Hello,

We build controls for small food lines and need a wall-mounted control enclosure with a door, sold to us empty. The rooms are hosed down daily with water and mild detergent, with no salt or chlorine. Flaking paint is not acceptable. With our fittings in place it must reach IP65, and wash water must run off behind it.

It replaces boxes in an existing row, so the front is fixed at 300 mm wide and 400 mm high. Only the wall fixings may stand out above and below. It may reach 260 mm from the wall. One fitter hangs it on M8 anchors, working from outside the box, so keep it under 10 kg empty.

We wire the gear on the bench and put it in from the front as one unit: 225 x 300 mm, 100 mm deep, 12 kg. A loose converter, 40 mm square and 0.5 kg, sits low at the front right with a 16 mm cable, and the gear leaves room for that cable behind it. Cables come up from below through at least 190 x 95 mm, which we close with our own entry plate. The right wall takes two M20 glands, the left wall an accessory on four M4 screws, 65 mm square.

The door hinges on the right, opens at least 105 degrees and must come off for wiring. It takes two 22 mm buttons, reaching 60 mm inside, and two 10 mm lamps. Our staff carry 8 mm square keys. A 50 N knock on the free edge of the open door must not bend anything.

The gear runs at 400 V. We connect the supply earth to an M8 stud, and bond the door with our own 150 mm strap, which has M6 lugs.

We take about 200 a year in lots of 25, at a middle price. Your sheet-metal shop can make it with its usual tools; these lots won't pay for moulds or special forming tools.

Regards

**Design reasoning**

Positions are in mm: x from the middle, y back from the front face of the box's rim, z from mid-height.

**1. What the wall and the washing demand**

The hung mass is 8.7 kg of enclosure, 12 kg of gear and a 0.5 kg converter: 21.2 kg, or 208 N. The other hard case is the 50 N knock on the open door.

Daily washing without chlorides suits 304 stainless. Painted steel loses because chips would flake into the food area. Grade 316 would only pay where there is salt.

The sheet is 1.52 thick. Body, roof, floor and door use about 6.5 kg of it. In 2 mm sheet they would gain 0.48/1.52, or 32%, about 2 kg. The box would then weigh 10.7 kg and miss the limit.

**2. A shell without forming tools**

A drawn shell needs a press tool, which 200 a year can't carry. A single cross-shaped blank has less weld, but its last walls would be folded between walls already standing 185 high with their rims turned in.

So back and sides are one blank with six bends, and a roof and a floor are welded in. The end walls have 0.2 a side for the weld.

**3. Depth**

From the wall outwards: gap 20, back 1.5, spacers 15, plate 1.9, free depth 185.7, door skin 1.5 and latch head 4. That makes 229.6. Gear of 100 and buttons of 60 leave 25.7 between them.

**4. Keeping water out with one latch**

Foam on a flat rim is simple, but a 15 wide contact has ten times the area of a sheet edge. I turn a 20 wide rim inwards and a lip 16 forwards, so that only the 1.52 edge presses the foam. At about 20 kPa over 1.25 m, that edge needs 1.25 x 0.00152 x 20,000 = 38 N. Foam dragged down beside it adds to this, so I allow an estimated 65 N at the latch, to be tested.

The foam is 5 thick and 15 wide, and the lip presses 1.9 into it, or 38%. Hinge play and door bow will take some of that away. Water that passes the door's edge runs round the rim outside the lip.

One bought quarter-turn latch at mid-height takes the 8 mm square key. Its cam reaches 45 from the spindle and bears behind the rim.

**5. A hinge that adds no width and no leaks**

Outside hinges would widen a box fixed at 300 or need holes in it. These sit outside the lip but under the door's edge, welded on, so they need no holes into the sealed space.

The pin axis is 6 in from the door's side. The door turns until its corner bend meets the box's corner bend, at 120 degrees. That swing is useful. At 90 degrees the ends of the 60 mm buttons stand at x = 94, in the way of a plate that reaches x = 125. At 120 degrees a 30 mm wide button body is out at x = 140.

The door's top edge is only 29 above the upper hinge, so a 75 long pin can't come out upwards. Each slides out towards the middle instead, once its outer E-clip is pulled off. With a clip at each end, the pins need no head. They are 17-4PH, 4.9 in 5 bores, because 304 sliding on 304 tends to gall.

**6. The knock on the open door**

The force at the stop passes about 8.4 from the pin axis, and the free edge lies 294 from it. A push is multiplied 35 times: 50 N becomes 1,750 N, about 880 N a hinge. Each door leaf therefore has a foot 115 long in the door's corner, which carries the moment to the top or bottom edge. The box's lip beside the hinge remains the weak place. I estimate that it starts to yield at about 75 N on the free edge at mid-height. A knock near a corner loads the nearer hinge more, and that must be worked out before release. If the lip yields there, it needs a thicker backing beside the hinge.

**7. Gear that goes in as one unit**

The plate is 250 x 350 x 1.9 and passes the 260 x 360 opening with 5 a side. Four spacers carry it, 210 x 328 apart. Its slots are open at the edge, so it stands on the two lower bolts while the upper ones go in. With the plate's own 1.3 kg, each lower bolt takes 65 N, which is 4.3 MPa of bearing on 8 x 1.9. Serrated bolts bond it to the shell.

The converter's shelf stands in the plate's way, so one nut frees it.

**8. Hanging it from outside**

Holes through the back would need seals, and a fitter would have to remove the gear to reach them. Four cranked lugs put the anchors beyond the box, 260 x 471 apart, and hold it 20 off the wall. The heads of their bolts are welded tight inside.

If two lugs carry everything, each takes 104 N at a 17.3 offset, or 1.8 N m. Across the bolt hole, 11.1 x 2.66, that is about 140 MPa. The door, when wide open, adds about 17 N to the right-hand lug, which makes 160. 304 yields at about 210. The weight lies about 105 from the wall, so tipping pulls at the top lugs with 208 x 105 / 471 = 46 N in all, which bends them the other way.

**9. Cables and earth**

The floor opening is 216 x 109, with eight M4 clearance holes and over 6 of sealing land inside them. Three rails, 14 high, stiffen its back and most of its sides. The floor's own rim and lip already stiffen the front.

An M8 stud takes the supply earth. Two M6 studs by the upper hinge take the strap. Their seats are 63 apart when shut and 97 in a straight line when wide open, so 150 leaves slack to go round the lip.

**Making**

- Body, roof, floor, door, rails, shelf and lugs: laser and press brake. In the 1.52 sheet the inside radius is one thickness.
- Mounting plate: laser cut, flat.
- Hinge leaves: milled from flat bar, then drilled and reamed in a jig, so that the bores line up.
- Pins and spacers: turned.
- Gasket: cut in one piece on a steel-rule die, a cheap tool that leaves no joints.
- Bought: latch and its seal, weld studs, E-clips, bolts, nuts and washers.
- Welds are ground and brushed, and the steel is passivated.

**Assembly**

1. Weld lug bolts, spacers and studs to the body.
2. Weld the rails to the floor and the bond stud to the roof. Weld both ends into the body.
3. Weld on the body leaves in a jig, then finish the box.
4. Fit lugs, earth hardware, plate and shelf.
5. Weld the door's corners, leaves and stud. Finish it, then fit gasket and latch.
6. Hang the door: lower pin, upper pin, four clips.

**Check against the brief**

- Front 300 x 400: met, and only the lugs stand out above and below.
- Reach from the wall, 260: met, 229.6 over the latch head.
- Under 10 kg empty: met, 8.7 kg.
- IP65: to be tested, with every opening closed. No metal stop sets the foam's squeeze; it depends on hinges and cam.
- Washing and run-off: met, with bare stainless and a 20 gap behind.
- M8 anchors from outside: met, slots 11 x 16.
- Gear 225 x 300 x 100: met, with 310 of height between the bolt heads.
- 12 kg: met in plate and lugs by the working above. The thin back at the spacers is to be tested.
- Converter and cable: met, 44 clear beside the shelf's stud and an 18.5 hole, as long as the gear leaves room behind that hole. At its full depth the gear would stand only 3 from the shelf.
- Cable opening 190 x 95: met, 216 x 109.
- Glands, accessory, buttons and lamps: met, holes of 20.5, 4.3, 22.5 and 10.
- Door swing 105 degrees: met, 120.
- Door removable: met, by pulling the outer clips and the pins and undoing the strap.
- 8 mm key: met; the torque is to be tested.
- 50 N knock: to be worked out at the door's corners, then to be tested. There is no stay, and a harder push will bend the lip.
- Earth stud and strap: met. The hinges alone are no earth path for 400 V gear, so the strap must be fitted.
- No moulds or forming tools: met.
- Middle price: not costed. Welding and grinding are the labour to watch.

design.py (build123d, millimetres) builds the pieces and their assembly, and ends with product, the parts list, where each made piece names the folder of its shop programs. Its other words: bodies: what moves as one, the first standing still; joins: how the copies of a body hold; joints: a tree, each at 0 in the pose drawn; after: joints that move first; holds_by: the pair that keeps a setting, or hand, or load; stops: copies that meet at the end of a range; order: each copy with the way it comes from, and how far; show: about six seconds of the product at work; stands: false if it is held, hung or bolted down; mounted: what a wall, door or bench holds; carries: the load of its use; yearly: how many are made in a year; spec: the ratings, loads, sizes and flows of such a product; tools: tool points with their payload.

FILE: design.py

from math import cos, radians, sin, tan

from build123d import *


# Sheet, bent to an inside radius of one thickness
SHEET = 1.52
HEAVY_SHEET = 1.9  # shelf and mounting plate
LUG_SHEET = 2.66
BEND = 2 * SHEET  # outside radius
SEAM_GAP = 0.2  # at seams, mitres and corners, closed by the weld

# Box: x from its middle, y back from the rim's face, z from mid-height
WIDTH, HEIGHT, DEPTH = 300, 400, 185
RIM = 20
LIP = 16
CLEAR_W, CLEAR_H = WIDTH - 2 * RIM, HEIGHT - 2 * RIM
END_WALL_W = WIDTH - 2 * (SHEET + SEAM_GAP)  # roof and floor
GLAND_HOLE = 20.5  # for M20 glands, IEC 62444
GLANDS = [(106, 160), (135, -150)]  # y, z in the right wall
FIXING_HOLE = 4.3  # M4 close clearance, ISO 273
SIDE_HOLES_AT, SIDE_HOLES_PITCH = (79.5, -128.5), 65  # y, z in the left wall

# Cable entry in the floor
ENTRY_W, ENTRY_R = 216, 25
ENTRY_D, ENTRY_Y = 109, DEPTH / 2
ENTRY_HOLES_PITCH = (117, 63)  # eight, with over 6 of land for a gasket inside them
FRAME_W, FRAME_FRONT, FRAME_BACK = 248, 73, 165  # inside the rails, which leave room for a socket on M4 nuts
RAIL_H, SIDE_RAIL_W, BACK_RAIL_W = 14, 14, 8
SIDE_RAIL_L = FRAME_BACK + BACK_RAIL_W - FRAME_FRONT

# Shelf on the right wall
SHELF_W, SHELF_D, SHELF_H = 60, 60, 30
SHELF_Y, SHELF_Z = 3.5, -129
SHELF_HOLE, SHELF_HOLE_AT = 18.5, (-43.5, 17)
SHELF_FLANGE_L, SHELF_FLANGE_H, SHELF_FLANGE_R = 50, 40, 5
SHELF_STUD_AT = (SHELF_FLANGE_L / 2, 21)  # from the front edge and the underside
SHELF_STUD_HOLE = 8  # clears the flange of an M6 weld stud, ISO 13918 PT
SHELF_RELIEF, SHELF_GAP = (5, 2), 0.5  # behind the flange, and between tab and wall

# Wall lugs
LUG_W, LUG_RISE, LUG_CORNER = 35, 55, 5
WALL_GAP = 20
LUG_SLOT, LUG_SLOT_R, LUG_SLOT_Z = (11, 16), 3, 35.5  # for M8 or M10 anchors
LUG_TAB_W, LUG_TAB_LAP, LUG_TAB_PLAY = 5, 2.5, 0.5  # two tabs reach over the box and keep the lug from turning
LUG_LEG_W, LUG_LEG_L, LUG_RELIEF = 19.5, 33, 8  # leg behind the box
LUG_INSET = 20  # bolt from the box's side and end
LUG_PITCH = (WIDTH - 2 * LUG_INSET, HEIGHT - 2 * LUG_INSET)
MID = HEIGHT / 2 + LUG_RISE

# Mounting plate
PLATE_W, PLATE_H, PLATE_CORNER = 250, 350, 10
PLATE_HOLES = [(38, 161, 5.5), (106, 109, 6.5), (106, -2, 6.5), (101, -117, 6.5), (30, -117, 6.5)]  # x, z, diameter
SPACER_PITCH = (210, 328)
SPACER_D, SPACER_L = 15, 15  # tapped M8 and welded to the back
EDGE_BREAK = 0.3

# Earthing: an M8 stud for the supply, and two M6 studs by the upper hinge for the panel builder's door strap, 6 mm2 x 150
EARTH_AT = (60, -50)  # y, z inside the left wall
ROOF_BOND_AT = (110, 25)  # x, y under the roof
DOOR_BOND_AT = (108, 150)  # x, z inside the door

# M8 fasteners
M8, M8_PITCH, M8_FLATS = 8, 1.25, 13
M8_CLOSE, M8_CLEAR = 8.4, 9  # ISO 273
BOLT_L, BOLT_HEAD, BOLT_FLANGE_D, NUT_H = 16, 8.1, 18, 6.8
WASHER_D, WASHER_BORE, WASHER_T = 16, 8.4, 1.6
CONTACT_WASHER_D, CONTACT_WASHER_BORE, CONTACT_WASHER_T = 20, 10.5, 2  # plain seat for the lug, clear of the stud's flange
LOCK_WASHER_D, LOCK_WASHER_BORE, LOCK_WASHER_T, LOCK_WASHER_SPLIT = 14.8, 8.1, 2, 0.4
EARTH_STUD_L, STUD_FLANGE_D, STUD_FLANGE_H, STUD_RUNOUT = 20, 9, 1, 2
FLANGE_NUT_D, FLANGE_NUT_H, FLANGE_EDGE = 17.9, 8, 1.2

# M6 fasteners
M6, M6_PITCH, M6_FLATS = 6, 1, 10
M6_STUD_L, M6_STUD_FLANGE_D = 16, 7.5
M6_NUT_D, M6_NUT_H = 14.2, 6

# Door, as wide and high as the box
DOOR_EDGE, DOOR_RELIEF = 15, 0.8  # the corner reliefs are drawn without the weld that fills them
GASKET_W, GASKET_T, GASKET_INSET = 15, 5, 12
SQUEEZE = 1.9  # by the lip; hinge play and the door's bow leave about 27 to 35% of the gasket's thickness
DOOR_FACE = LIP + GASKET_T - SQUEEZE + SHEET  # outer face ahead of the rim, shut
CONTROL_PITCH = 100
BUTTON_HOLE, BUTTON_Z = 22.5, -100  # for 22 mm devices, IEC 60947-5-1
LAMP_HOLE, LAMP_Z = 10, -50
DOOR_OPEN, DOOR_SWING = 66.8, 120

# Hinges; the leaves are sized from the pin's axis
HINGE_PITCH, HINGE_L, EAR_L = 282, 50, 10
HINGE_Z = 3.5  # middle of the pair
PIN_FROM_SIDE, PIN_FROM_EDGE = 6, 3.5  # from the door's side and from its rear edge
PIN_X, PIN_Y = WIDTH / 2 - PIN_FROM_SIDE, DOOR_EDGE - PIN_FROM_EDGE - DOOR_FACE
KNUCKLE_R = 4
STEM_NEAR, STEM_FAR = 6.5, PIN_X - CLEAR_W / 2 - SHEET  # it lies against the lip
THROAT_ANGLE = 30  # undercut that the door's edge swings into
THROAT_Y = (KNUCKLE_R - STEM_NEAR * sin(radians(THROAT_ANGLE))) / cos(radians(THROAT_ANGLE))
NOTCH_L, NOTCH_FLOOR = HINGE_L - 2 * EAR_L, 5  # open to the front
END_PLAY = 1  # takes up the hinges' pitch as welded
KNUCKLE_L, KNUCKLE_Z = NOTCH_L - END_PLAY, HINGE_Z - END_PLAY / 2  # from the middle of the door leaf's foot
TO_EDGE, TO_SKIN = PIN_FROM_SIDE - SHEET, DOOR_EDGE - PIN_FROM_EDGE - SHEET  # the door's inner faces
FOOT_L, FOOT_H = HEIGHT - HINGE_PITCH - 2 * (SHEET + SEAM_GAP), 5  # behind the gasket
HEEL = 1.2  # chamfer that clears the sheet's bend
WELD_BEVEL = 2.5  # keeps the beads clear of the gasket and the knuckle's swing
PIN_BORE, PIN_D = 5, 4.9  # reamed; the pin slides in and out by hand
PIN_L, PIN_PROUD, PIN_LEAD_IN = 75, 10, 0.8
PIN_TIP_D, PIN_TIP_L = 2, 5
CLIP_D, CLIP_T, CLIP_MOUTH, GROOVE_D, GROOVE_W = 7, 0.6, 2.7, 3.2, 0.7  # E-clip DIN 6799 3.2
CLIP_PLAY = 0.3
GROOVES = (CLIP_T / 2 - PIN_PROUD, -PIN_PROUD - HINGE_L - CLIP_PLAY - CLIP_T / 2)  # from the pin's top

# Quarter-turn latch: z inward from the door's outer face, x along the cam
LATCH_X, LATCH_TURN = -100, 90
LATCH_HOLE, LATCH_HOLE_FLATS = 22.5, 20.1  # the trade's standard cut-out
LATCH_THREAD, LATCH_PITCH, LATCH_FLATS = 22, 1.5, 19.9
LATCH_HEAD_D, LATCH_HEAD_H, LATCH_SEAL_T = 28, 3, 1
LATCH_SEAL_FREE = 1.2  # before the nut squeezes it
LATCH_NUT_FLATS, LATCH_NUT_H, LATCH_NUT_COLLAR_D, LATCH_NUT_COLLAR_H = 27, 10, 26, 4.5
KEY_SQUARE, KEY_WELL_D, KEY_WELL_L = 8, 16, 8  # for the 8 mm square cabinet key
SPINDLE_D, SPINDLE_COLLAR_L, LATCH_PLAY = 13, 3, 0.1
STOP_ANGLE, STOP_H = 30, 2  # the cam's tab
CAM_L, CAM_W, CAM_T = 45, 20, 4
CAM_CRANK, CAM_TIP_W, CAM_LEAD_IN = (15, 21), 3, 1.5
CAM_OFFSET = 3.5
CAM_GRIP = DOOR_FACE + SHEET  # the tip stands 3.5 nearer the door than the seat, so that it bears behind the rim
CAM_SEAT = CAM_GRIP + CAM_OFFSET
SPINDLE_FRONT, SPINDLE_END = -LATCH_SEAL_T - LATCH_HEAD_H, CAM_SEAT + CAM_T - EDGE_BREAK
CAM_SCREW_L, CAM_SCREW_HEAD = 12, 4
CAM_WASHER_D, CAM_WASHER_BORE = 11.8, 6.1

UP = (Align.CENTER, Align.CENTER, Align.MIN)
DOWN = (Align.CENTER, Align.CENTER, Align.MAX)


def folded(midline, thickness=SHEET):
    """Section of a sheet that is folded along the corners of its midline."""
    with BuildSketch() as section:
        with BuildLine():
            FilletPolyline(*midline, radius=1.5 * thickness)
        trace(line_width=thickness)
    return section.sketch


def symmetric(half):
    """The points of a right half, followed by those of the left."""
    return [*half, *[(-x, y) for x, y in reversed(half)]]


def make_body():
    """Back and both sides in one blank, with rims and sealing lips; the seam welds fill the corner reliefs."""
    mid = SHEET / 2
    lip_x, wall_x = CLEAR_W / 2 + mid, WIDTH / 2 - mid
    mitre = [
        (CLEAR_W / 2 + BEND, CLEAR_H / 2 - SEAM_GAP),
        (CLEAR_W / 2 + BEND, CLEAR_H / 2 + BEND - SEAM_GAP),
        (WIDTH / 2 - BEND, HEIGHT / 2 - BEND - SEAM_GAP),
        (WIDTH / 2 - BEND, HEIGHT / 2),
    ]
    with BuildPart() as body:
        with BuildSketch():
            add(folded(symmetric([(lip_x, -LIP), (lip_x, mid), (wall_x, mid), (wall_x, DEPTH - mid)])))
        extrude(amount=HEIGHT / 2, both=True)
        with BuildSketch(Plane.XZ):
            Polygon(*symmetric(mitre), align=None)
            mirror(about=Plane.XZ)
        extrude(amount=LIP, both=True, mode=Mode.SUBTRACT)
        with BuildSketch(Plane.YZ):
            with Locations(*GLANDS):
                Circle(GLAND_HOLE / 2)
        extrude(amount=WIDTH, mode=Mode.SUBTRACT)
        with BuildSketch(Plane.YZ):
            with Locations(SIDE_HOLES_AT), GridLocations(SIDE_HOLES_PITCH, SIDE_HOLES_PITCH, 2, 2):
                Circle(FIXING_HOLE / 2)
        extrude(amount=-WIDTH, mode=Mode.SUBTRACT)
        with BuildSketch(Plane.XZ.offset(-DEPTH)):
            with GridLocations(*LUG_PITCH, 2, 2):
                Circle(M8_CLOSE / 2)
        extrude(amount=SHEET, mode=Mode.SUBTRACT)
    return body.part


def make_roof():
    """End wall with rim and lip, set between the sides; its outer face is z = 0."""
    mid = SHEET / 2
    mitre = [(WIDTH / 2 - BEND, 0), (WIDTH / 2 - BEND, BEND), (CLEAR_W / 2 + BEND, RIM - BEND), (CLEAR_W / 2 + BEND, RIM)]
    with BuildPart() as roof:
        with BuildSketch(Plane.YZ):
            add(folded([(-LIP, RIM - mid), (mid, RIM - mid), (mid, mid), (DEPTH - SHEET, mid)]))
        extrude(amount=END_WALL_W / 2, both=True)
        fillet(roof.edges().filter_by(Axis.Z).group_by(Axis.Y)[-1], SHEET)
        with BuildSketch(Plane.XZ.offset(-BEND)):
            Rectangle(WIDTH, RIM, align=(Align.CENTER, Align.MIN))
            Polygon(*symmetric(mitre), align=None, mode=Mode.SUBTRACT)
        extrude(amount=BEND + LIP, mode=Mode.SUBTRACT)
        with BuildSketch(Plane.XZ.offset(SHEET)):  # the lip ends flush with the side lips
            Rectangle(WIDTH, 2 * RIM)
            Rectangle(CLEAR_W + 2 * SHEET, 2 * RIM, mode=Mode.SUBTRACT)
        extrude(amount=LIP, mode=Mode.SUBTRACT)
    return roof.part


def cable_entry():
    """The floor's opening, and the screw holes for a gland plate."""
    with BuildSketch() as entry:
        with Locations((0, ENTRY_Y)):
            RectangleRounded(ENTRY_W, ENTRY_D, ENTRY_R)
            with GridLocations(*ENTRY_HOLES_PITCH, 3, 3):
                Circle(FIXING_HOLE / 2)
    return entry.sketch


def make_floor():
    with BuildPart() as floor:
        add(make_roof())
        with BuildSketch():
            add(cable_entry())
        extrude(amount=SHEET, mode=Mode.SUBTRACT)
    return floor.part


def make_back_rail():
    """Angle that stands on the floor behind the cable entry."""
    mid = SHEET / 2
    with BuildPart() as rail:
        with BuildSketch(Plane.YZ):
            add(folded([(mid, 0), (mid, RAIL_H - mid), (BACK_RAIL_W, RAIL_H - mid)]))
        extrude(amount=FRAME_W / 2, both=True)
    return rail.part


def make_side_rail():
    """Angle with both ends folded shut, so that it serves left and right."""
    mid = SHEET / 2
    end = SIDE_RAIL_L / 2 - mid
    with BuildPart() as rail:
        with BuildSketch(Plane.XZ):
            add(folded([(mid, 0), (mid, RAIL_H - mid), (SIDE_RAIL_W, RAIL_H - mid)]))
        extrude(amount=SIDE_RAIL_L / 2 - BEND, both=True)
        with BuildSketch(Plane.YZ.offset(BEND)):
            add(folded(symmetric([(end, 0), (end, RAIL_H - mid)])))
        extrude(amount=SIDE_RAIL_W - BEND, dir=(1, 0, 0))
        with Locations((mid, 0, 0)):  # the upright runs on past the corner reliefs
            Box(SHEET, SIDE_RAIL_L, RAIL_H - BEND, align=UP)
        with Locations((SHEET + SEAM_GAP, 0, 0)), GridLocations(0, 2 * end, 1, 2):
            Box(BEND, SHEET, RAIL_H - BEND, align=(Align.MIN, Align.CENTER, Align.MIN))
    return rail.part


def make_shelf():
    """Its flange at x = 0 is bolted to the wall, close behind the rim, which keeps it from turning."""
    mid = HEAVY_SHEET / 2
    with BuildPart() as shelf:
        with BuildSketch(Plane.YZ.offset(-SHELF_W)):
            add(folded([(SHELF_FLANGE_L, mid), (SHELF_D - mid, mid), (SHELF_D - mid, SHELF_H)], HEAVY_SHEET))
        extrude(amount=SHELF_W - SHELF_GAP, dir=(1, 0, 0))
        with BuildSketch(Plane.XZ):
            add(folded([(-SHELF_W, mid), (-mid, mid), (-mid, SHELF_FLANGE_H)], HEAVY_SHEET))
        extrude(amount=SHELF_FLANGE_L, dir=(0, 1, 0))
        fillet(shelf.edges().filter_by(Axis.X).group_by(Axis.Z)[-1], SHELF_FLANGE_R)
        with Locations((0, SHELF_FLANGE_L, 0)):
            Box(*SHELF_RELIEF, HEAVY_SHEET, align=(Align.MAX, Align.MIN, Align.MIN), mode=Mode.SUBTRACT)
        with BuildSketch(Plane.XZ.offset(-SHELF_D)):
            with Locations(SHELF_HOLE_AT):
                Circle(SHELF_HOLE / 2)
        extrude(amount=HEAVY_SHEET, mode=Mode.SUBTRACT)
        with BuildSketch(Plane.YZ):
            with Locations(SHELF_STUD_AT):
                Circle(SHELF_STUD_HOLE / 2)
        extrude(amount=-HEAVY_SHEET, mode=Mode.SUBTRACT)
    return shelf.part


def make_lug():
    """Cranked lug; its origin lies on the box's rear top edge."""
    mid = LUG_SHEET / 2
    web_z = LUG_TAB_PLAY + mid
    wall_leg = [(WALL_GAP - mid, LUG_RISE), (WALL_GAP - mid, web_z)]
    with BuildPart() as lug:
        with BuildSketch(Plane.YZ):
            add(folded([*wall_leg, (-LUG_TAB_LAP, web_z)], LUG_SHEET))
        extrude(amount=LUG_W / 2, both=True)
        chamfer(lug.edges().filter_by(Axis.Y).group_by(Axis.Z)[-1], LUG_CORNER)
        Box(LUG_W - 2 * LUG_TAB_W, 2 * LUG_RELIEF, LUG_RISE, align=UP, mode=Mode.SUBTRACT)  # frees the tabs
        with BuildSketch(Plane.YZ):
            add(folded([(WALL_GAP / 2, web_z), (mid, web_z), (mid, -LUG_LEG_L)], LUG_SHEET))
        extrude(amount=LUG_LEG_W / 2, both=True)
        with BuildSketch(Plane.XZ):
            with Locations((0, LUG_SLOT_Z)):
                RectangleRounded(*LUG_SLOT, LUG_SLOT_R)
            with Locations((0, -LUG_INSET)):
                Circle(M8_CLOSE / 2)
        extrude(amount=-WALL_GAP, mode=Mode.SUBTRACT)
    return lug.part


def make_mounting_plate():
    with BuildPart() as plate:
        with BuildSketch() as outline:
            Rectangle(PLATE_W, PLATE_H)
            chamfer(outline.vertices(), PLATE_CORNER)
            with GridLocations(SPACER_PITCH[0], PLATE_H, 2, 2):  # open slots: it stands on the lower bolts while the upper go in
                SlotCenterToCenter(PLATE_H - SPACER_PITCH[1], M8_CLEAR, rotation=90, mode=Mode.SUBTRACT)
            for x, z, diameter in PLATE_HOLES:
                with Locations((x, z)):
                    Circle(diameter / 2, mode=Mode.SUBTRACT)
        extrude(amount=HEAVY_SHEET)
    return plate.part


def flatted(diameter, flats):
    """A circle with four flats."""
    with BuildSketch() as shape:
        Circle(diameter / 2)
        Rectangle(flats, flats, mode=Mode.INTERSECT)
    return shape.sketch


def door_holes():
    with BuildSketch() as holes:
        for z, diameter in ((BUTTON_Z, BUTTON_HOLE), (LAMP_Z, LAMP_HOLE)):
            with Locations((0, z)), GridLocations(CONTROL_PITCH, 0, 2, 1):
                Circle(diameter / 2)
        with Locations((LATCH_X, 0)):
            add(flatted(LATCH_HOLE, LATCH_HOLE_FLATS))
    return holes.sketch


def make_door():
    """Shallow pan with welded corners; its outer face is y = 0."""
    mid = SHEET / 2
    with BuildPart() as door:
        with BuildSketch(Plane.ZY):
            add(folded(symmetric([(HEIGHT / 2 - mid, DOOR_EDGE), (HEIGHT / 2 - mid, mid)])))
        extrude(amount=WIDTH / 2, both=True)
        with GridLocations(WIDTH, 0, 2, 1):  # room for the side bends
            Box(2 * BEND, 2 * BEND, HEIGHT - 2 * BEND, mode=Mode.SUBTRACT)
        with BuildSketch():
            add(folded(symmetric([(WIDTH / 2 - mid, DOOR_EDGE), (WIDTH / 2 - mid, mid)])))
        extrude(amount=HEIGHT / 2 - BEND - DOOR_RELIEF, both=True)
        with BuildSketch(Plane.XZ.offset(-DOOR_EDGE)):  # the sides run on past the corner reliefs
            with GridLocations(WIDTH - SHEET, 0, 2, 1):
                Rectangle(SHEET, HEIGHT - 2 * (SHEET + SEAM_GAP))
        extrude(amount=DOOR_EDGE - BEND - DOOR_RELIEF)
        with BuildSketch(Plane.XZ):
            add(door_holes())
        extrude(amount=-SHEET, mode=Mode.SUBTRACT)
    return door.part


def make_gasket():
    """Jointless frame of soft self-adhesive closed-cell EPDM foam, about 20 kPa; a firm grade would bow the door."""
    with BuildPart() as gasket:
        with BuildSketch():
            Rectangle(WIDTH - 2 * GASKET_INSET, HEIGHT - 2 * GASKET_INSET)
            offset(amount=-GASKET_W, kind=Kind.INTERSECTION, mode=Mode.SUBTRACT)
        extrude(amount=GASKET_T)
    return gasket.part


def make_body_leaf():
    """A stem in the corner of rim and lip, welded to both, with two ears that reach over to the pin."""
    throat_x = -KNUCKLE_R * tan(radians(THROAT_ANGLE / 2))
    with BuildPart() as leaf:
        with BuildSketch() as section:
            with BuildLine():
                Polyline(
                    (0, KNUCKLE_R), (throat_x, KNUCKLE_R), (-STEM_NEAR, THROAT_Y), (-STEM_NEAR, -PIN_Y),
                    (-STEM_FAR, -PIN_Y), (-STEM_FAR, -KNUCKLE_R), (0, -KNUCKLE_R),
                )
                CenterArc((0, 0), KNUCKLE_R, -90, 180)
            make_face()
            chamfer(section.vertices().group_by(Axis.X)[0].sort_by(Axis.Y)[0], WELD_BEVEL)
            chamfer(section.vertices().group_by(Axis.X)[0].sort_by(Axis.Y)[-1], HEEL)
        extrude(amount=HINGE_L / 2, both=True)
        Box(2 * NOTCH_FLOOR, 2 * NOTCH_FLOOR, NOTCH_L, mode=Mode.SUBTRACT)
        Hole(PIN_BORE / 2)
    return leaf.part


def make_door_leaf():
    """Middle knuckle on a long foot, which leads the open stop's moment into the door's top or bottom edge."""
    width = KNUCKLE_R + TO_EDGE
    with BuildPart() as leaf:
        with BuildSketch(Plane.XY.offset(KNUCKLE_Z)) as section:
            with Locations((-KNUCKLE_R, -TO_SKIN)):
                Rectangle(width, KNUCKLE_R + TO_SKIN, align=Align.MIN)
            chamfer(section.vertices().group_by(Axis.Y)[-1].sort_by(Axis.X)[-1], WELD_BEVEL)
            fillet(section.vertices().group_by(Axis.Y)[-1].sort_by(Axis.X)[0], KNUCKLE_R)
        extrude(amount=KNUCKLE_L / 2, both=True)
        with Locations((-KNUCKLE_R, -TO_SKIN, 0)):
            Box(width, FOOT_H, FOOT_L, align=(Align.MIN, Align.MIN, Align.CENTER))
        chamfer(leaf.edges().group_by(Axis.Y)[0], HEEL)
        Hole(PIN_BORE / 2)
    return leaf.part


def make_hinge_pin():
    """Headless, so that it slides in and out from between the hinges; two E-clips keep it. Its top is z = 0."""
    with BuildPart() as pin:
        Cylinder(PIN_D / 2, PIN_L - PIN_TIP_L, align=DOWN)
        chamfer(pin.edges().group_by(Axis.Z)[-1], PIN_LEAD_IN)
        with Locations((0, 0, -PIN_L)):
            Cone(PIN_TIP_D / 2, PIN_D / 2, PIN_TIP_L, align=UP)
        with BuildSketch(Plane.XZ):
            with Locations(*[(GROOVE_D / 2, z) for z in GROOVES]):
                Rectangle(PIN_D, GROOVE_W, align=(Align.MIN, Align.CENTER))
        revolve(axis=Axis.Z, mode=Mode.SUBTRACT)
    return pin.part


def ring(diameter, bore, height):
    with BuildPart() as part:
        Cylinder(diameter / 2, height, align=UP)
        Hole(bore / 2)
    return part.part


def split_ring(diameter, bore, height, gap):
    with BuildPart() as part:
        add(ring(diameter, bore, height))
        Box(diameter, gap, height, align=(Align.MIN, Align.CENTER, Align.MIN), mode=Mode.SUBTRACT)
    return part.part


def make_pin_clip():
    return split_ring(CLIP_D, GROOVE_D, CLIP_T, CLIP_MOUTH)


def make_spacer():
    with BuildPart() as spacer:
        add(ring(SPACER_D, M8, SPACER_L))
        chamfer(spacer.edges().filter_by(GeomType.CIRCLE), EDGE_BREAK)
    return spacer.part


def hexagon(flats, height):
    """A nut's or bolt's hexagon, its top corners turned off."""
    crown = flats / 2 - EDGE_BREAK
    with BuildPart() as part:
        with BuildSketch():
            RegularPolygon(flats / 2, 6, major_radius=False)
        extrude(amount=height)
        Cone(crown + height, crown, height, align=UP, mode=Mode.INTERSECT)
    return part.part


def flanged(flats, diameter, height):
    """A hexagon on its flange."""
    with BuildPart() as part:
        Cylinder(diameter / 2, FLANGE_EDGE, align=UP)  # without the teeth of the serrated kinds
        with Locations((0, 0, FLANGE_EDGE)):
            Cone(diameter / 2, flats / 2 - EDGE_BREAK, FLANGE_EDGE, align=UP)
        add(hexagon(flats, height))
    return part.part


def hex_bolt(thread, length, head):
    with BuildPart() as bolt:
        Cylinder(thread / 2, length, align=DOWN)
        chamfer(bolt.edges().group_by(Axis.Z)[0], 2 * EDGE_BREAK)
        add(head)
    return bolt.part


def make_flange_bolt():
    return hex_bolt(M8, BOLT_L, flanged(M8_FLATS, BOLT_FLANGE_D, BOLT_HEAD))


def nut(thread, body):
    with BuildPart() as part:
        add(body)
        Hole(thread / 2)
    return part.part


def make_earth_nut():
    return nut(M8, hexagon(M8_FLATS, NUT_H))


def make_lug_nut():
    return nut(M8, flanged(M8_FLATS, FLANGE_NUT_D, FLANGE_NUT_H))


def make_m6_nut():
    return nut(M6, flanged(M6_FLATS, M6_NUT_D, M6_NUT_H))


def make_washer():
    return ring(WASHER_D, WASHER_BORE, WASHER_T)


def make_contact_washer():
    return ring(CONTACT_WASHER_D, CONTACT_WASHER_BORE, CONTACT_WASHER_T)


def make_lock_washer():
    """Split spring ring, pressed flat."""
    return split_ring(LOCK_WASHER_D, LOCK_WASHER_BORE, LOCK_WASHER_T, LOCK_WASHER_SPLIT)


def weld_stud(thread, length, flange):
    with BuildPart() as stud:
        Cylinder(thread / 2, length, align=UP)
        chamfer(stud.edges().group_by(Axis.Z)[-1], 2 * EDGE_BREAK)
        Cylinder(flange / 2, STUD_FLANGE_H, align=UP)
    return stud.part


def make_earth_stud():
    return weld_stud(M8, EARTH_STUD_L, STUD_FLANGE_D)


def make_m6_stud():
    return weld_stud(M6, M6_STUD_L, M6_STUD_FLANGE_D)


def stop_sector(inner, outer, height, angle):
    """A piece of ring under the cam's seat, from the tab's locked place onward."""
    with BuildPart() as sector:
        with BuildSketch(Plane.XZ.rotated((0, 0, 180 - STOP_ANGLE / 2))):
            with Locations((inner, CAM_SEAT)):
                Rectangle(outer - inner, height, align=(Align.MIN, Align.MAX))
        revolve(axis=Axis.Z, revolution_arc=angle)
    return sector.part


def make_latch_housing():
    with BuildPart() as housing:
        with Locations((0, 0, SPINDLE_FRONT)):
            Cylinder(LATCH_HEAD_D / 2, LATCH_HEAD_H, align=UP)
        chamfer(housing.edges().group_by(Axis.Z)[0], LATCH_HEAD_H / 2)
        with BuildSketch(Plane.XY.offset(-LATCH_SEAL_T)):
            add(flatted(LATCH_THREAD, LATCH_FLATS))
        extrude(amount=LATCH_SEAL_T + CAM_SEAT - LATCH_PLAY)
        with Locations(Plane.YX.offset(-SPINDLE_FRONT)):
            CounterBoreHole(SPINDLE_D / 2 + LATCH_PLAY, KEY_WELL_D / 2 + LATCH_PLAY, KEY_WELL_L + SPINDLE_COLLAR_L)
        add(stop_sector(SPINDLE_D / 2, LATCH_HEAD_D / 2, STOP_H + EDGE_BREAK, LATCH_TURN + STOP_ANGLE), mode=Mode.SUBTRACT)
    return housing.part


def make_latch_insert():
    """Spindle with a square at each end: one for the key, one for the cam."""
    collar = SPINDLE_FRONT + KEY_WELL_L
    with BuildPart() as insert:
        with Locations((0, 0, SPINDLE_FRONT)):
            Box(KEY_SQUARE, KEY_SQUARE, SPINDLE_END - SPINDLE_FRONT, align=UP)
        with Locations((0, 0, collar)):
            Cylinder(KEY_WELL_D / 2, SPINDLE_COLLAR_L, align=UP)
            Cylinder(SPINDLE_D / 2, CAM_SEAT - collar, align=UP)
        with Locations((0, 0, SPINDLE_END)):
            Hole(M6 / 2, CAM_SCREW_L)
    return insert.part


def make_latch_cam():
    """Cranked, pointed tongue; its bevelled edges ride up behind the rim and draw the door in."""
    start, end = CAM_CRANK
    near_face = [(-CAM_W / 2, CAM_SEAT), (start, CAM_SEAT), (end, CAM_GRIP), (CAM_L, CAM_GRIP)]
    tip = [(end, -CAM_W / 2), (CAM_L, -CAM_TIP_W / 2), (CAM_L, CAM_TIP_W / 2), (end, CAM_W / 2)]
    with BuildPart() as cam:
        with BuildSketch(Plane.XY.offset(CAM_GRIP)):
            Circle(CAM_W / 2)
            Polygon((0, -CAM_W / 2), *tip, (0, CAM_W / 2), align=None)
        extrude(amount=CAM_OFFSET + CAM_T)
        chamfer(cam.edges().group_by(Axis.Z)[0], CAM_LEAD_IN)
        with BuildSketch(Plane.XZ):
            Polygon(*near_face, *[(x, z + CAM_T) for x, z in reversed(near_face)], align=None)
        extrude(amount=CAM_W, both=True, mode=Mode.INTERSECT)
        with Locations((0, 0, CAM_SEAT)):
            Box(KEY_SQUARE + LATCH_PLAY, KEY_SQUARE + LATCH_PLAY, CAM_T, align=UP, mode=Mode.SUBTRACT)
        add(stop_sector(SPINDLE_D / 2 + EDGE_BREAK, CAM_W / 2 - EDGE_BREAK, STOP_H, STOP_ANGLE))
    return cam.part


def make_latch_seal():
    return ring(LATCH_HEAD_D, LATCH_THREAD, LATCH_SEAL_FREE)


def make_latch_nut():
    with BuildPart() as nut:
        Cylinder(LATCH_NUT_COLLAR_D / 2, LATCH_NUT_COLLAR_H, align=UP)
        with Locations((0, 0, LATCH_NUT_COLLAR_H)):
            add(hexagon(LATCH_NUT_FLATS, LATCH_NUT_H - LATCH_NUT_COLLAR_H))
        Hole(LATCH_THREAD / 2)
    return nut.part


def make_cam_washer():
    return split_ring(CAM_WASHER_D, CAM_WASHER_BORE, WASHER_T, LOCK_WASHER_SPLIT)


def make_cam_screw():
    return hex_bolt(M6, CAM_SCREW_L, hexagon(M6_FLATS, CAM_SCREW_HEAD))


# Places
BOX = Pos(0, 0, MID)
FLOOR = BOX * Pos(0, 0, SHEET - HEIGHT / 2)
BACK = BOX * Pos(0, DEPTH - SHEET, 0) * Rot(X=90)
SPACERS = [BACK * place for place in GridLocations(*SPACER_PITCH, 2, 2)]
SHELF = BOX * Pos(WIDTH / 2 - SHEET, SHELF_Y, SHELF_Z)
SHELF_STUD = SHELF * Pos(0, *SHELF_STUD_AT) * Rot(Y=-90)
LUGS = [BOX * Rot(Y=turn) * Pos(side * LUG_PITCH[0] / 2, DEPTH, HEIGHT / 2) for turn in (0, 180) for side in (-1, 1)]
LUG_HOLES = [place * Pos(0, -SHEET, -LUG_INSET) * Rot(X=90) for place in LUGS]
HINGES = [BOX * Pos(PIN_X, PIN_Y, HINGE_Z + side * HINGE_PITCH / 2) for side in (1, -1)]
PINS = [place * Pos(0, 0, HINGE_L / 2 + PIN_PROUD) for place in HINGES]
CLIPS = [place * Pos(0, 0, z - CLIP_T / 2) * Rot(Z=DOOR_OPEN) for place in PINS for z in GROOVES]
DOOR = BOX * Pos(PIN_X, PIN_Y, 0) * Rot(Z=DOOR_OPEN) * Pos(-PIN_X, -PIN_Y - DOOR_FACE, 0)
LATCH = DOOR * Plane((LATCH_X, 0, 0), x_dir=(-1, 0, 0), z_dir=(0, 1, 0)).location
DOOR_INSIDE, DOOR_ACROSS = Plane(LATCH).z_dir, Plane(LATCH).x_dir
EARTH = BOX * Pos(SHEET - WIDTH / 2, *EARTH_AT) * Rot(Y=90)
BONDS = [BOX * Pos(*ROOF_BOND_AT, HEIGHT / 2 - SHEET) * Rot(X=180), DOOR * Pos(DOOR_BOND_AT[0], SHEET, DOOR_BOND_AT[1]) * Rot(X=-90)]
BOND_SEATS = [place * Pos(0, 0, WASHER_T) for place in BONDS]  # the strap's lugs lie on the washers

if __name__ == "__main__":
    side_rail, lug, spacer = make_side_rail(), make_lug(), make_spacer()
    body_leaf, door_leaf, hinge_pin, pin_clip = make_body_leaf(), make_door_leaf(), make_hinge_pin(), make_pin_clip()
    bolt, lug_nut, m6_stud, m6_nut, washer = make_flange_bolt(), make_lug_nut(), make_m6_stud(), make_m6_nut(), make_washer()
    assembly = Compound(children=[
        BOX * make_body(),  # Body-1
        BOX * Pos(0, 0, HEIGHT / 2) * Rot(Y=180) * make_roof(),  # Roof-1
        BOX * Pos(0, 0, -HEIGHT / 2) * make_floor(),  # Floor-1
        FLOOR * Pos(0, FRAME_BACK, 0) * make_back_rail(),  # Back rail-1
        *[FLOOR * Pos(0, FRAME_FRONT + SIDE_RAIL_L / 2, 0) * place * side_rail for place in PolarLocations(FRAME_W / 2, 2)],  # Side rail
        SHELF * make_shelf(),  # Shelf-1
        SHELF_STUD * m6_stud,  # Shelf stud-1
        SHELF_STUD * Pos(0, 0, HEAVY_SHEET) * m6_nut,  # Shelf nut-1
        *[place * lug for place in LUGS],  # Lug
        *[place * bolt for place in LUG_HOLES],  # Lug bolt
        *[place * Rot(X=180) * Pos(0, 0, SHEET + LUG_SHEET) * lug_nut for place in LUG_HOLES],  # Lug nut
        *[place * spacer for place in SPACERS],  # Spacer
        BACK * Pos(0, 0, SPACER_L) * make_mounting_plate(),  # Mounting plate-1
        *[place * Pos(0, 0, SPACER_L + HEAVY_SHEET) * bolt for place in SPACERS],  # Plate bolt
        EARTH * make_earth_stud(),  # Earth stud-1
        EARTH * make_contact_washer(),  # Contact washer-1
        EARTH * Pos(0, 0, CONTACT_WASHER_T) * washer,  # Earth washer-1
        EARTH * Pos(0, 0, CONTACT_WASHER_T + WASHER_T) * make_lock_washer(),  # Lock washer-1
        EARTH * Pos(0, 0, CONTACT_WASHER_T + WASHER_T + LOCK_WASHER_T) * make_earth_nut(),  # Earth nut-1
        *[place * m6_stud for place in BONDS],  # Bond stud
        *[place * washer for place in BONDS],  # Bond washer
        *[place * m6_nut for place in BOND_SEATS],  # Bond nut
        *[place * body_leaf for place in HINGES],  # Body leaf
        *[place * Pos(0, 0, -HINGE_Z) * Rot(Z=DOOR_OPEN) * door_leaf for place in HINGES],  # Door leaf
        *[place * hinge_pin for place in PINS],  # Hinge pin
        *[place * pin_clip for place in CLIPS],  # Pin clip
        DOOR * make_door(),  # Door-1
        DOOR * Pos(0, SHEET, 0) * Rot(X=-90) * make_gasket(),  # Gasket-1
        LATCH * make_latch_housing(),  # Latch housing-1
        LATCH * make_latch_insert(),  # Latch insert-1
        LATCH * make_latch_cam(),  # Latch cam-1
        LATCH * Pos(0, 0, -LATCH_SEAL_FREE) * make_latch_seal(),  # Latch seal-1
        LATCH * Pos(0, 0, SHEET) * Rot(Z=90) * make_latch_nut(),  # Latch nut-1
        LATCH * Pos(0, 0, CAM_SEAT + CAM_T) * make_cam_washer(),  # Cam washer-1
        LATCH * Pos(0, 0, CAM_SEAT + CAM_T + WASHER_T) * make_cam_screw(),  # Cam screw-1
    ])


def copies(piece, count=4):
    return [f"{piece}-{n + 1}" for n in range(count)]


def thread(male, diameter, pitch, start, end):
    return {"threads": [{"male": male, "d": diameter, "pitch": pitch, "from": [0, 0, start], "to": [0, 0, end]}]}


STAINLESS = {"material": "stainless steel 304", "finish": "stainless steel"}
BRUSHED = {**STAINLESS, "finish": "brushed stainless steel"}
LATCH_UNIT = {"bought": "quarter-turn cabinet latch M22, stainless, IP65, square 8, cam 45, with O-ring and wave spring", **STAINLESS}
BOLT = {**STAINLESS, **thread(True, M8, M8_PITCH, -M8_PITCH, -BOLT_L)}
M6_STUD = {"bought": "weld stud M6 x 16, ISO 13918 PT, stainless A2", **STAINLESS, **thread(True, M6, M6_PITCH, STUD_RUNOUT, M6_STUD_L)}
M6_NUT = {"bought": "serrated flange nut M6, stainless A2, DIN 6923", **STAINLESS, **thread(False, M6, M6_PITCH, 0, M6_NUT_H)}
EARTH_STACK = ("Contact washer", "Earth washer", "Lock washer", "Earth nut")
FRONT, REAR, RIGHT, ABOVE, BELOW = [0, -1, 0], [0, 1, 0], [1, 0, 0], [0, 0, 1], [0, 0, -1]

product = {
    "name": "Stainless steel wall-mount control enclosure",
    "yearly": 200,  # eight batches of 25
    "pieces": {
        "Body": {"folder": "body", **BRUSHED},
        "Roof": {"folder": "roof", **BRUSHED},
        "Floor": {"folder": "floor", **BRUSHED},
        "Back rail": {"folder": "back_rail", **BRUSHED},
        "Side rail": {"folder": "side_rail", **STAINLESS},
        "Shelf": {"folder": "shelf", **STAINLESS},
        "Lug": {"folder": "lug", **STAINLESS},
        "Spacer": {"folder": "spacer", **STAINLESS},
        "Mounting plate": {"folder": "mounting_plate", **BRUSHED},
        "Body leaf": {"folder": "body_leaf", **STAINLESS},
        "Door leaf": {"folder": "door_leaf", **STAINLESS},
        "Hinge pin": {"folder": "hinge_pin", "material": "stainless steel 17-4PH", "finish": "stainless steel"},
        "Door": {"folder": "door", **BRUSHED},
        "Gasket": {"folder": "gasket", "material": "foam", "finish": "black rubber"},
        "Pin clip": {"bought": "DIN6799 3.2", "material": "stainless spring steel 301", "finish": "stainless steel"},
        "Shelf stud": M6_STUD,
        "Shelf nut": M6_NUT,
        "Lug bolt": {"bought": "hex flange bolt M8 x 16, stainless A2, DIN 6921", **BOLT},
        "Lug nut": {"bought": "serrated flange nut M8, stainless A2, DIN 6923", **STAINLESS, **thread(False, M8, M8_PITCH, 0, FLANGE_NUT_H)},
        "Plate bolt": {"bought": "serrated hex flange bolt M8 x 16, stainless A2, DIN 6921", **BOLT},
        "Bond stud": M6_STUD,
        "Bond washer": {"bought": "ISO7089 M8", **STAINLESS},  # plain seat for the strap's lug, round the stud's flange
        "Bond nut": M6_NUT,
        "Earth stud": {"bought": "weld stud M8 x 20, ISO 13918 PT, stainless A2", **STAINLESS, **thread(True, M8, M8_PITCH, STUD_RUNOUT, EARTH_STUD_L)},
        "Contact washer": {"bought": "ISO7089 M10", **STAINLESS},
        "Earth washer": {"bought": "ISO7089 M8", **STAINLESS},
        "Lock washer": {"bought": "spring lock washer M8, DIN 127 B, 8.1 x 14.8 x 2, stainless", **STAINLESS},
        "Earth nut": {"bought": "ISO4032 M8", **STAINLESS},
        "Latch housing": {**LATCH_UNIT, **thread(True, LATCH_THREAD, LATCH_PITCH, 0, CAM_SEAT - LATCH_PLAY)},
        "Latch insert": {**LATCH_UNIT, **thread(False, M6, M6_PITCH, SPINDLE_END, SPINDLE_END - CAM_SCREW_L)},
        "Latch cam": LATCH_UNIT,
        "Latch seal": {"bought": "flat sealing ring 22 x 28 x 1.2, EPDM", "material": "rubber EPDM", "finish": "black rubber"},
        "Latch nut": {"bought": "collar nut M22x1.5, hexagon 27, 10 high, stainless A2", **STAINLESS, **thread(False, LATCH_THREAD, LATCH_PITCH, 0, LATCH_NUT_H)},
        "Cam washer": {"bought": "spring lock washer M6, DIN 127 B, 6.1 x 11.8 x 1.6, stainless", **STAINLESS},
        "Cam screw": {"bought": "ISO4017 M6x12", **STAINLESS},
    },
    "bodies": {
        "box": ["Body-1"],
        "door": ["Door-1", "Gasket-1", *copies("Door leaf", 2), "Latch housing-1", "Latch seal-1", "Latch nut-1",
                 "Bond stud-2", "Bond washer-2", "Bond nut-2"],
        "cam": ["Latch insert-1", "Latch cam-1", "Cam washer-1", "Cam screw-1"],
    },
    "joins": [
        *[[end, "Body-1", "weld"] for end in ("Roof-1", "Floor-1")],  # TIG, tight all round; the filler in gaps and reliefs isn't drawn
        *[[rail, "Floor-1", "weld"] for rail in ("Back rail-1", *copies("Side rail", 2))],  # TIG stitches
        *[[leaf, "Body-1", "weld"] for leaf in copies("Body leaf", 2)],  # TIG in a jig: bevel to the chilled lip, fillets to the rim
        *[[leaf, "Door-1", "weld"] for leaf in copies("Door leaf", 2)],  # short TIG runs on a chill bar, to skin, side and end; lined up on one rod
        *[[bolt, "Body-1", "weld"] for bolt in copies("Lug bolt")],  # TIG, tight all round the head's flange, which seals the hole
        *[[spacer, "Body-1", "weld"] for spacer in copies("Spacer")],  # TIG fillets, bolted to a template
        *[[stud, "Body-1", "weld"] for stud in ("Shelf stud-1", "Earth stud-1")],  # stud welds
        ["Bond stud-1", "Roof-1", "weld"],  # stud weld
        ["Bond stud-2", "Door-1", "weld"],  # stud weld
        ["Gasket-1", "Door-1", "glue"],  # its own adhesive backing
    ],
    "joints": [
        {"name": "door", "type": "hinge", "on": "box", "moves": "door", "at": [PIN_X, PIN_Y, MID], "axis": ABOVE,
         "range": [-DOOR_OPEN, DOOR_SWING - DOOR_OPEN], "after": {"latch": LATCH_TURN}, "holds_by": "hand"},  # it swings freely
        {"name": "latch", "type": "hinge", "on": "door", "moves": "cam", "at": LATCH.position, "axis": DOOR_INSIDE,
         "range": [0, LATCH_TURN], "holds_by": ["Latch insert-1", "Latch housing-1"]},  # by an undrawn wave spring and O-ring
    ],
    "stops": [
        {"joint": "door", "at": -DOOR_OPEN, "between": ["Gasket-1", "Body-1"]},  # and the lips of roof and floor
        {"joint": "door", "at": DOOR_SWING - DOOR_OPEN, "between": ["Door-1", "Body-1"]},  # backed by the door leaves' feet
        *[{"joint": "latch", "at": end, "between": ["Latch cam-1", "Latch housing-1"]} for end in (0, LATCH_TURN)],
    ],
    "order": [
        {"put": ["Body-1"]},
        {"put": copies("Lug bolt")[:2], "path": [[0, -40, 0], [0, 0, 40]]},
        {"put": copies("Lug bolt")[2:], "path": [[0, -40, 0], [0, 0, -40]]},
        {"put": copies("Spacer"), "from": FRONT, "travel": 220},
        {"put": ["Earth stud-1"], "path": [[40, 0, 0], [0, -120, 0]]},
        {"put": ["Shelf stud-1"], "path": [[-40, 0, 0], [0, -120, 0]]},
        {"group": "floor", "steps": [
            {"put": ["Floor-1"]},
            {"put": ["Back rail-1"], "from": ABOVE, "travel": 40},
            {"put": copies("Side rail", 2), "from": ABOVE, "travel": 40},
        ]},
        {"put": ["@floor"], "from": BELOW, "travel": 40},
        {"group": "roof", "steps": [{"put": ["Roof-1"]}, {"put": ["Bond stud-1"], "from": BELOW, "travel": 40}]},
        {"put": ["@roof"], "from": ABOVE, "travel": 40},
        {"put": copies("Body leaf", 2), "from": FRONT, "travel": 40},  # the box is then brushed and passivated
        *[{"put": copies(piece), "from": REAR, "travel": 40} for piece in ("Lug", "Lug nut")],
        *[{"put": [f"{piece}-1"], "path": [[40, 0, 0], [0, -120, 0]]} for piece in EARTH_STACK],
        *[{"put": [part], "path": [[0, 0, -40], [0, -120, 0]]} for part in ("Bond washer-1", "Bond nut-1")],
        *[{"put": parts, "from": FRONT, "travel": 220} for parts in (["Mounting plate-1"], copies("Plate bolt"))],
        *[{"put": [part], "path": [[-40, 0, 0], [0, -120, 0]]} for part in ("Shelf-1", "Shelf nut-1")],
        {"group": "door", "steps": [
            {"put": ["Door-1"]},
            {"put": [*copies("Door leaf", 2), "Bond stud-2"], "from": DOOR_INSIDE, "travel": 30},  # then brushed and passivated
            *[{"put": [part], "from": DOOR_INSIDE, "travel": 30} for part in ("Bond washer-2", "Bond nut-2")],
            {"put": ["Gasket-1"], "from": DOOR_INSIDE, "travel": 30},
            {"put": ["Latch seal-1"], "from": -DOOR_INSIDE, "travel": 30},
            {"put": ["Latch housing-1", "Latch insert-1"], "from": -DOOR_INSIDE, "travel": 50},
            *[{"put": [part], "from": DOOR_INSIDE, "travel": 50} for part in ("Latch nut-1", "Latch cam-1", "Cam washer-1", "Cam screw-1")],
        ]},
        {"put": ["@door"], "from": RIGHT, "travel": 160},
        {"put": ["Hinge pin-2"], "path": [[0, 0, PIN_L], [-8, -12, 0], [-300, -100, 0]]},  # point first; it then carries the door
        {"put": ["Hinge pin-1"], "path": [[0, 0, -PIN_L], [-8, -12, 0], [-300, -100, 0]]},
        {"put": copies("Pin clip"), "path": [15 * DOOR_ACROSS, [-300, -100, 0]]},
    ],
    "show": [
        {"move": {"latch": LATCH_TURN}, "seconds": 0.7},
        {"move": {"door": -DOOR_OPEN}, "seconds": 1.3},
        {"move": {"latch": 0}, "seconds": 0.7},
        {"move": {"latch": LATCH_TURN}, "seconds": 0.7},
        {"move": {"door": DOOR_SWING - DOOR_OPEN}, "seconds": 1.8},
        {"move": {"door": 0, "latch": 0}, "seconds": 1},
    ],
    "carries": [{"on": ["Mounting plate-1"], "newtons": 150}],
    "stands": False,
    "mounted": copies("Lug"),
    "spec": {
        "mates": [["Door-1", "22 mm hole"], ["Body-1", "gland hole M20"], ["Earth stud-1", "stud M8"],
                  *[[stud, "stud M6", seat.position, Plane(seat).z_dir] for stud, seat in zip(copies("Bond stud", 2), BOND_SEATS)]],
        # With the door wide open and the shelf unbolted, four bolts free the plate, which comes straight out
        "swap": {"pull": FRONT, "grip": "Mounting plate-1", "release": ["Shelf nut-1", *copies("Plate bolt")], "live": False, "tools": True},
        "volts": 400, "amps": 16, "hz": 50, "ka": 6,  # of the gear it may house, as it is sold empty
        "watts_lost": 50, "cooling": "AN",  # that gear's heat, which the walls shed at a rise of about 28 K
        "ip": "IP65",  # only once the panel builder has closed every opening
        "grams": 8700,
    },
}
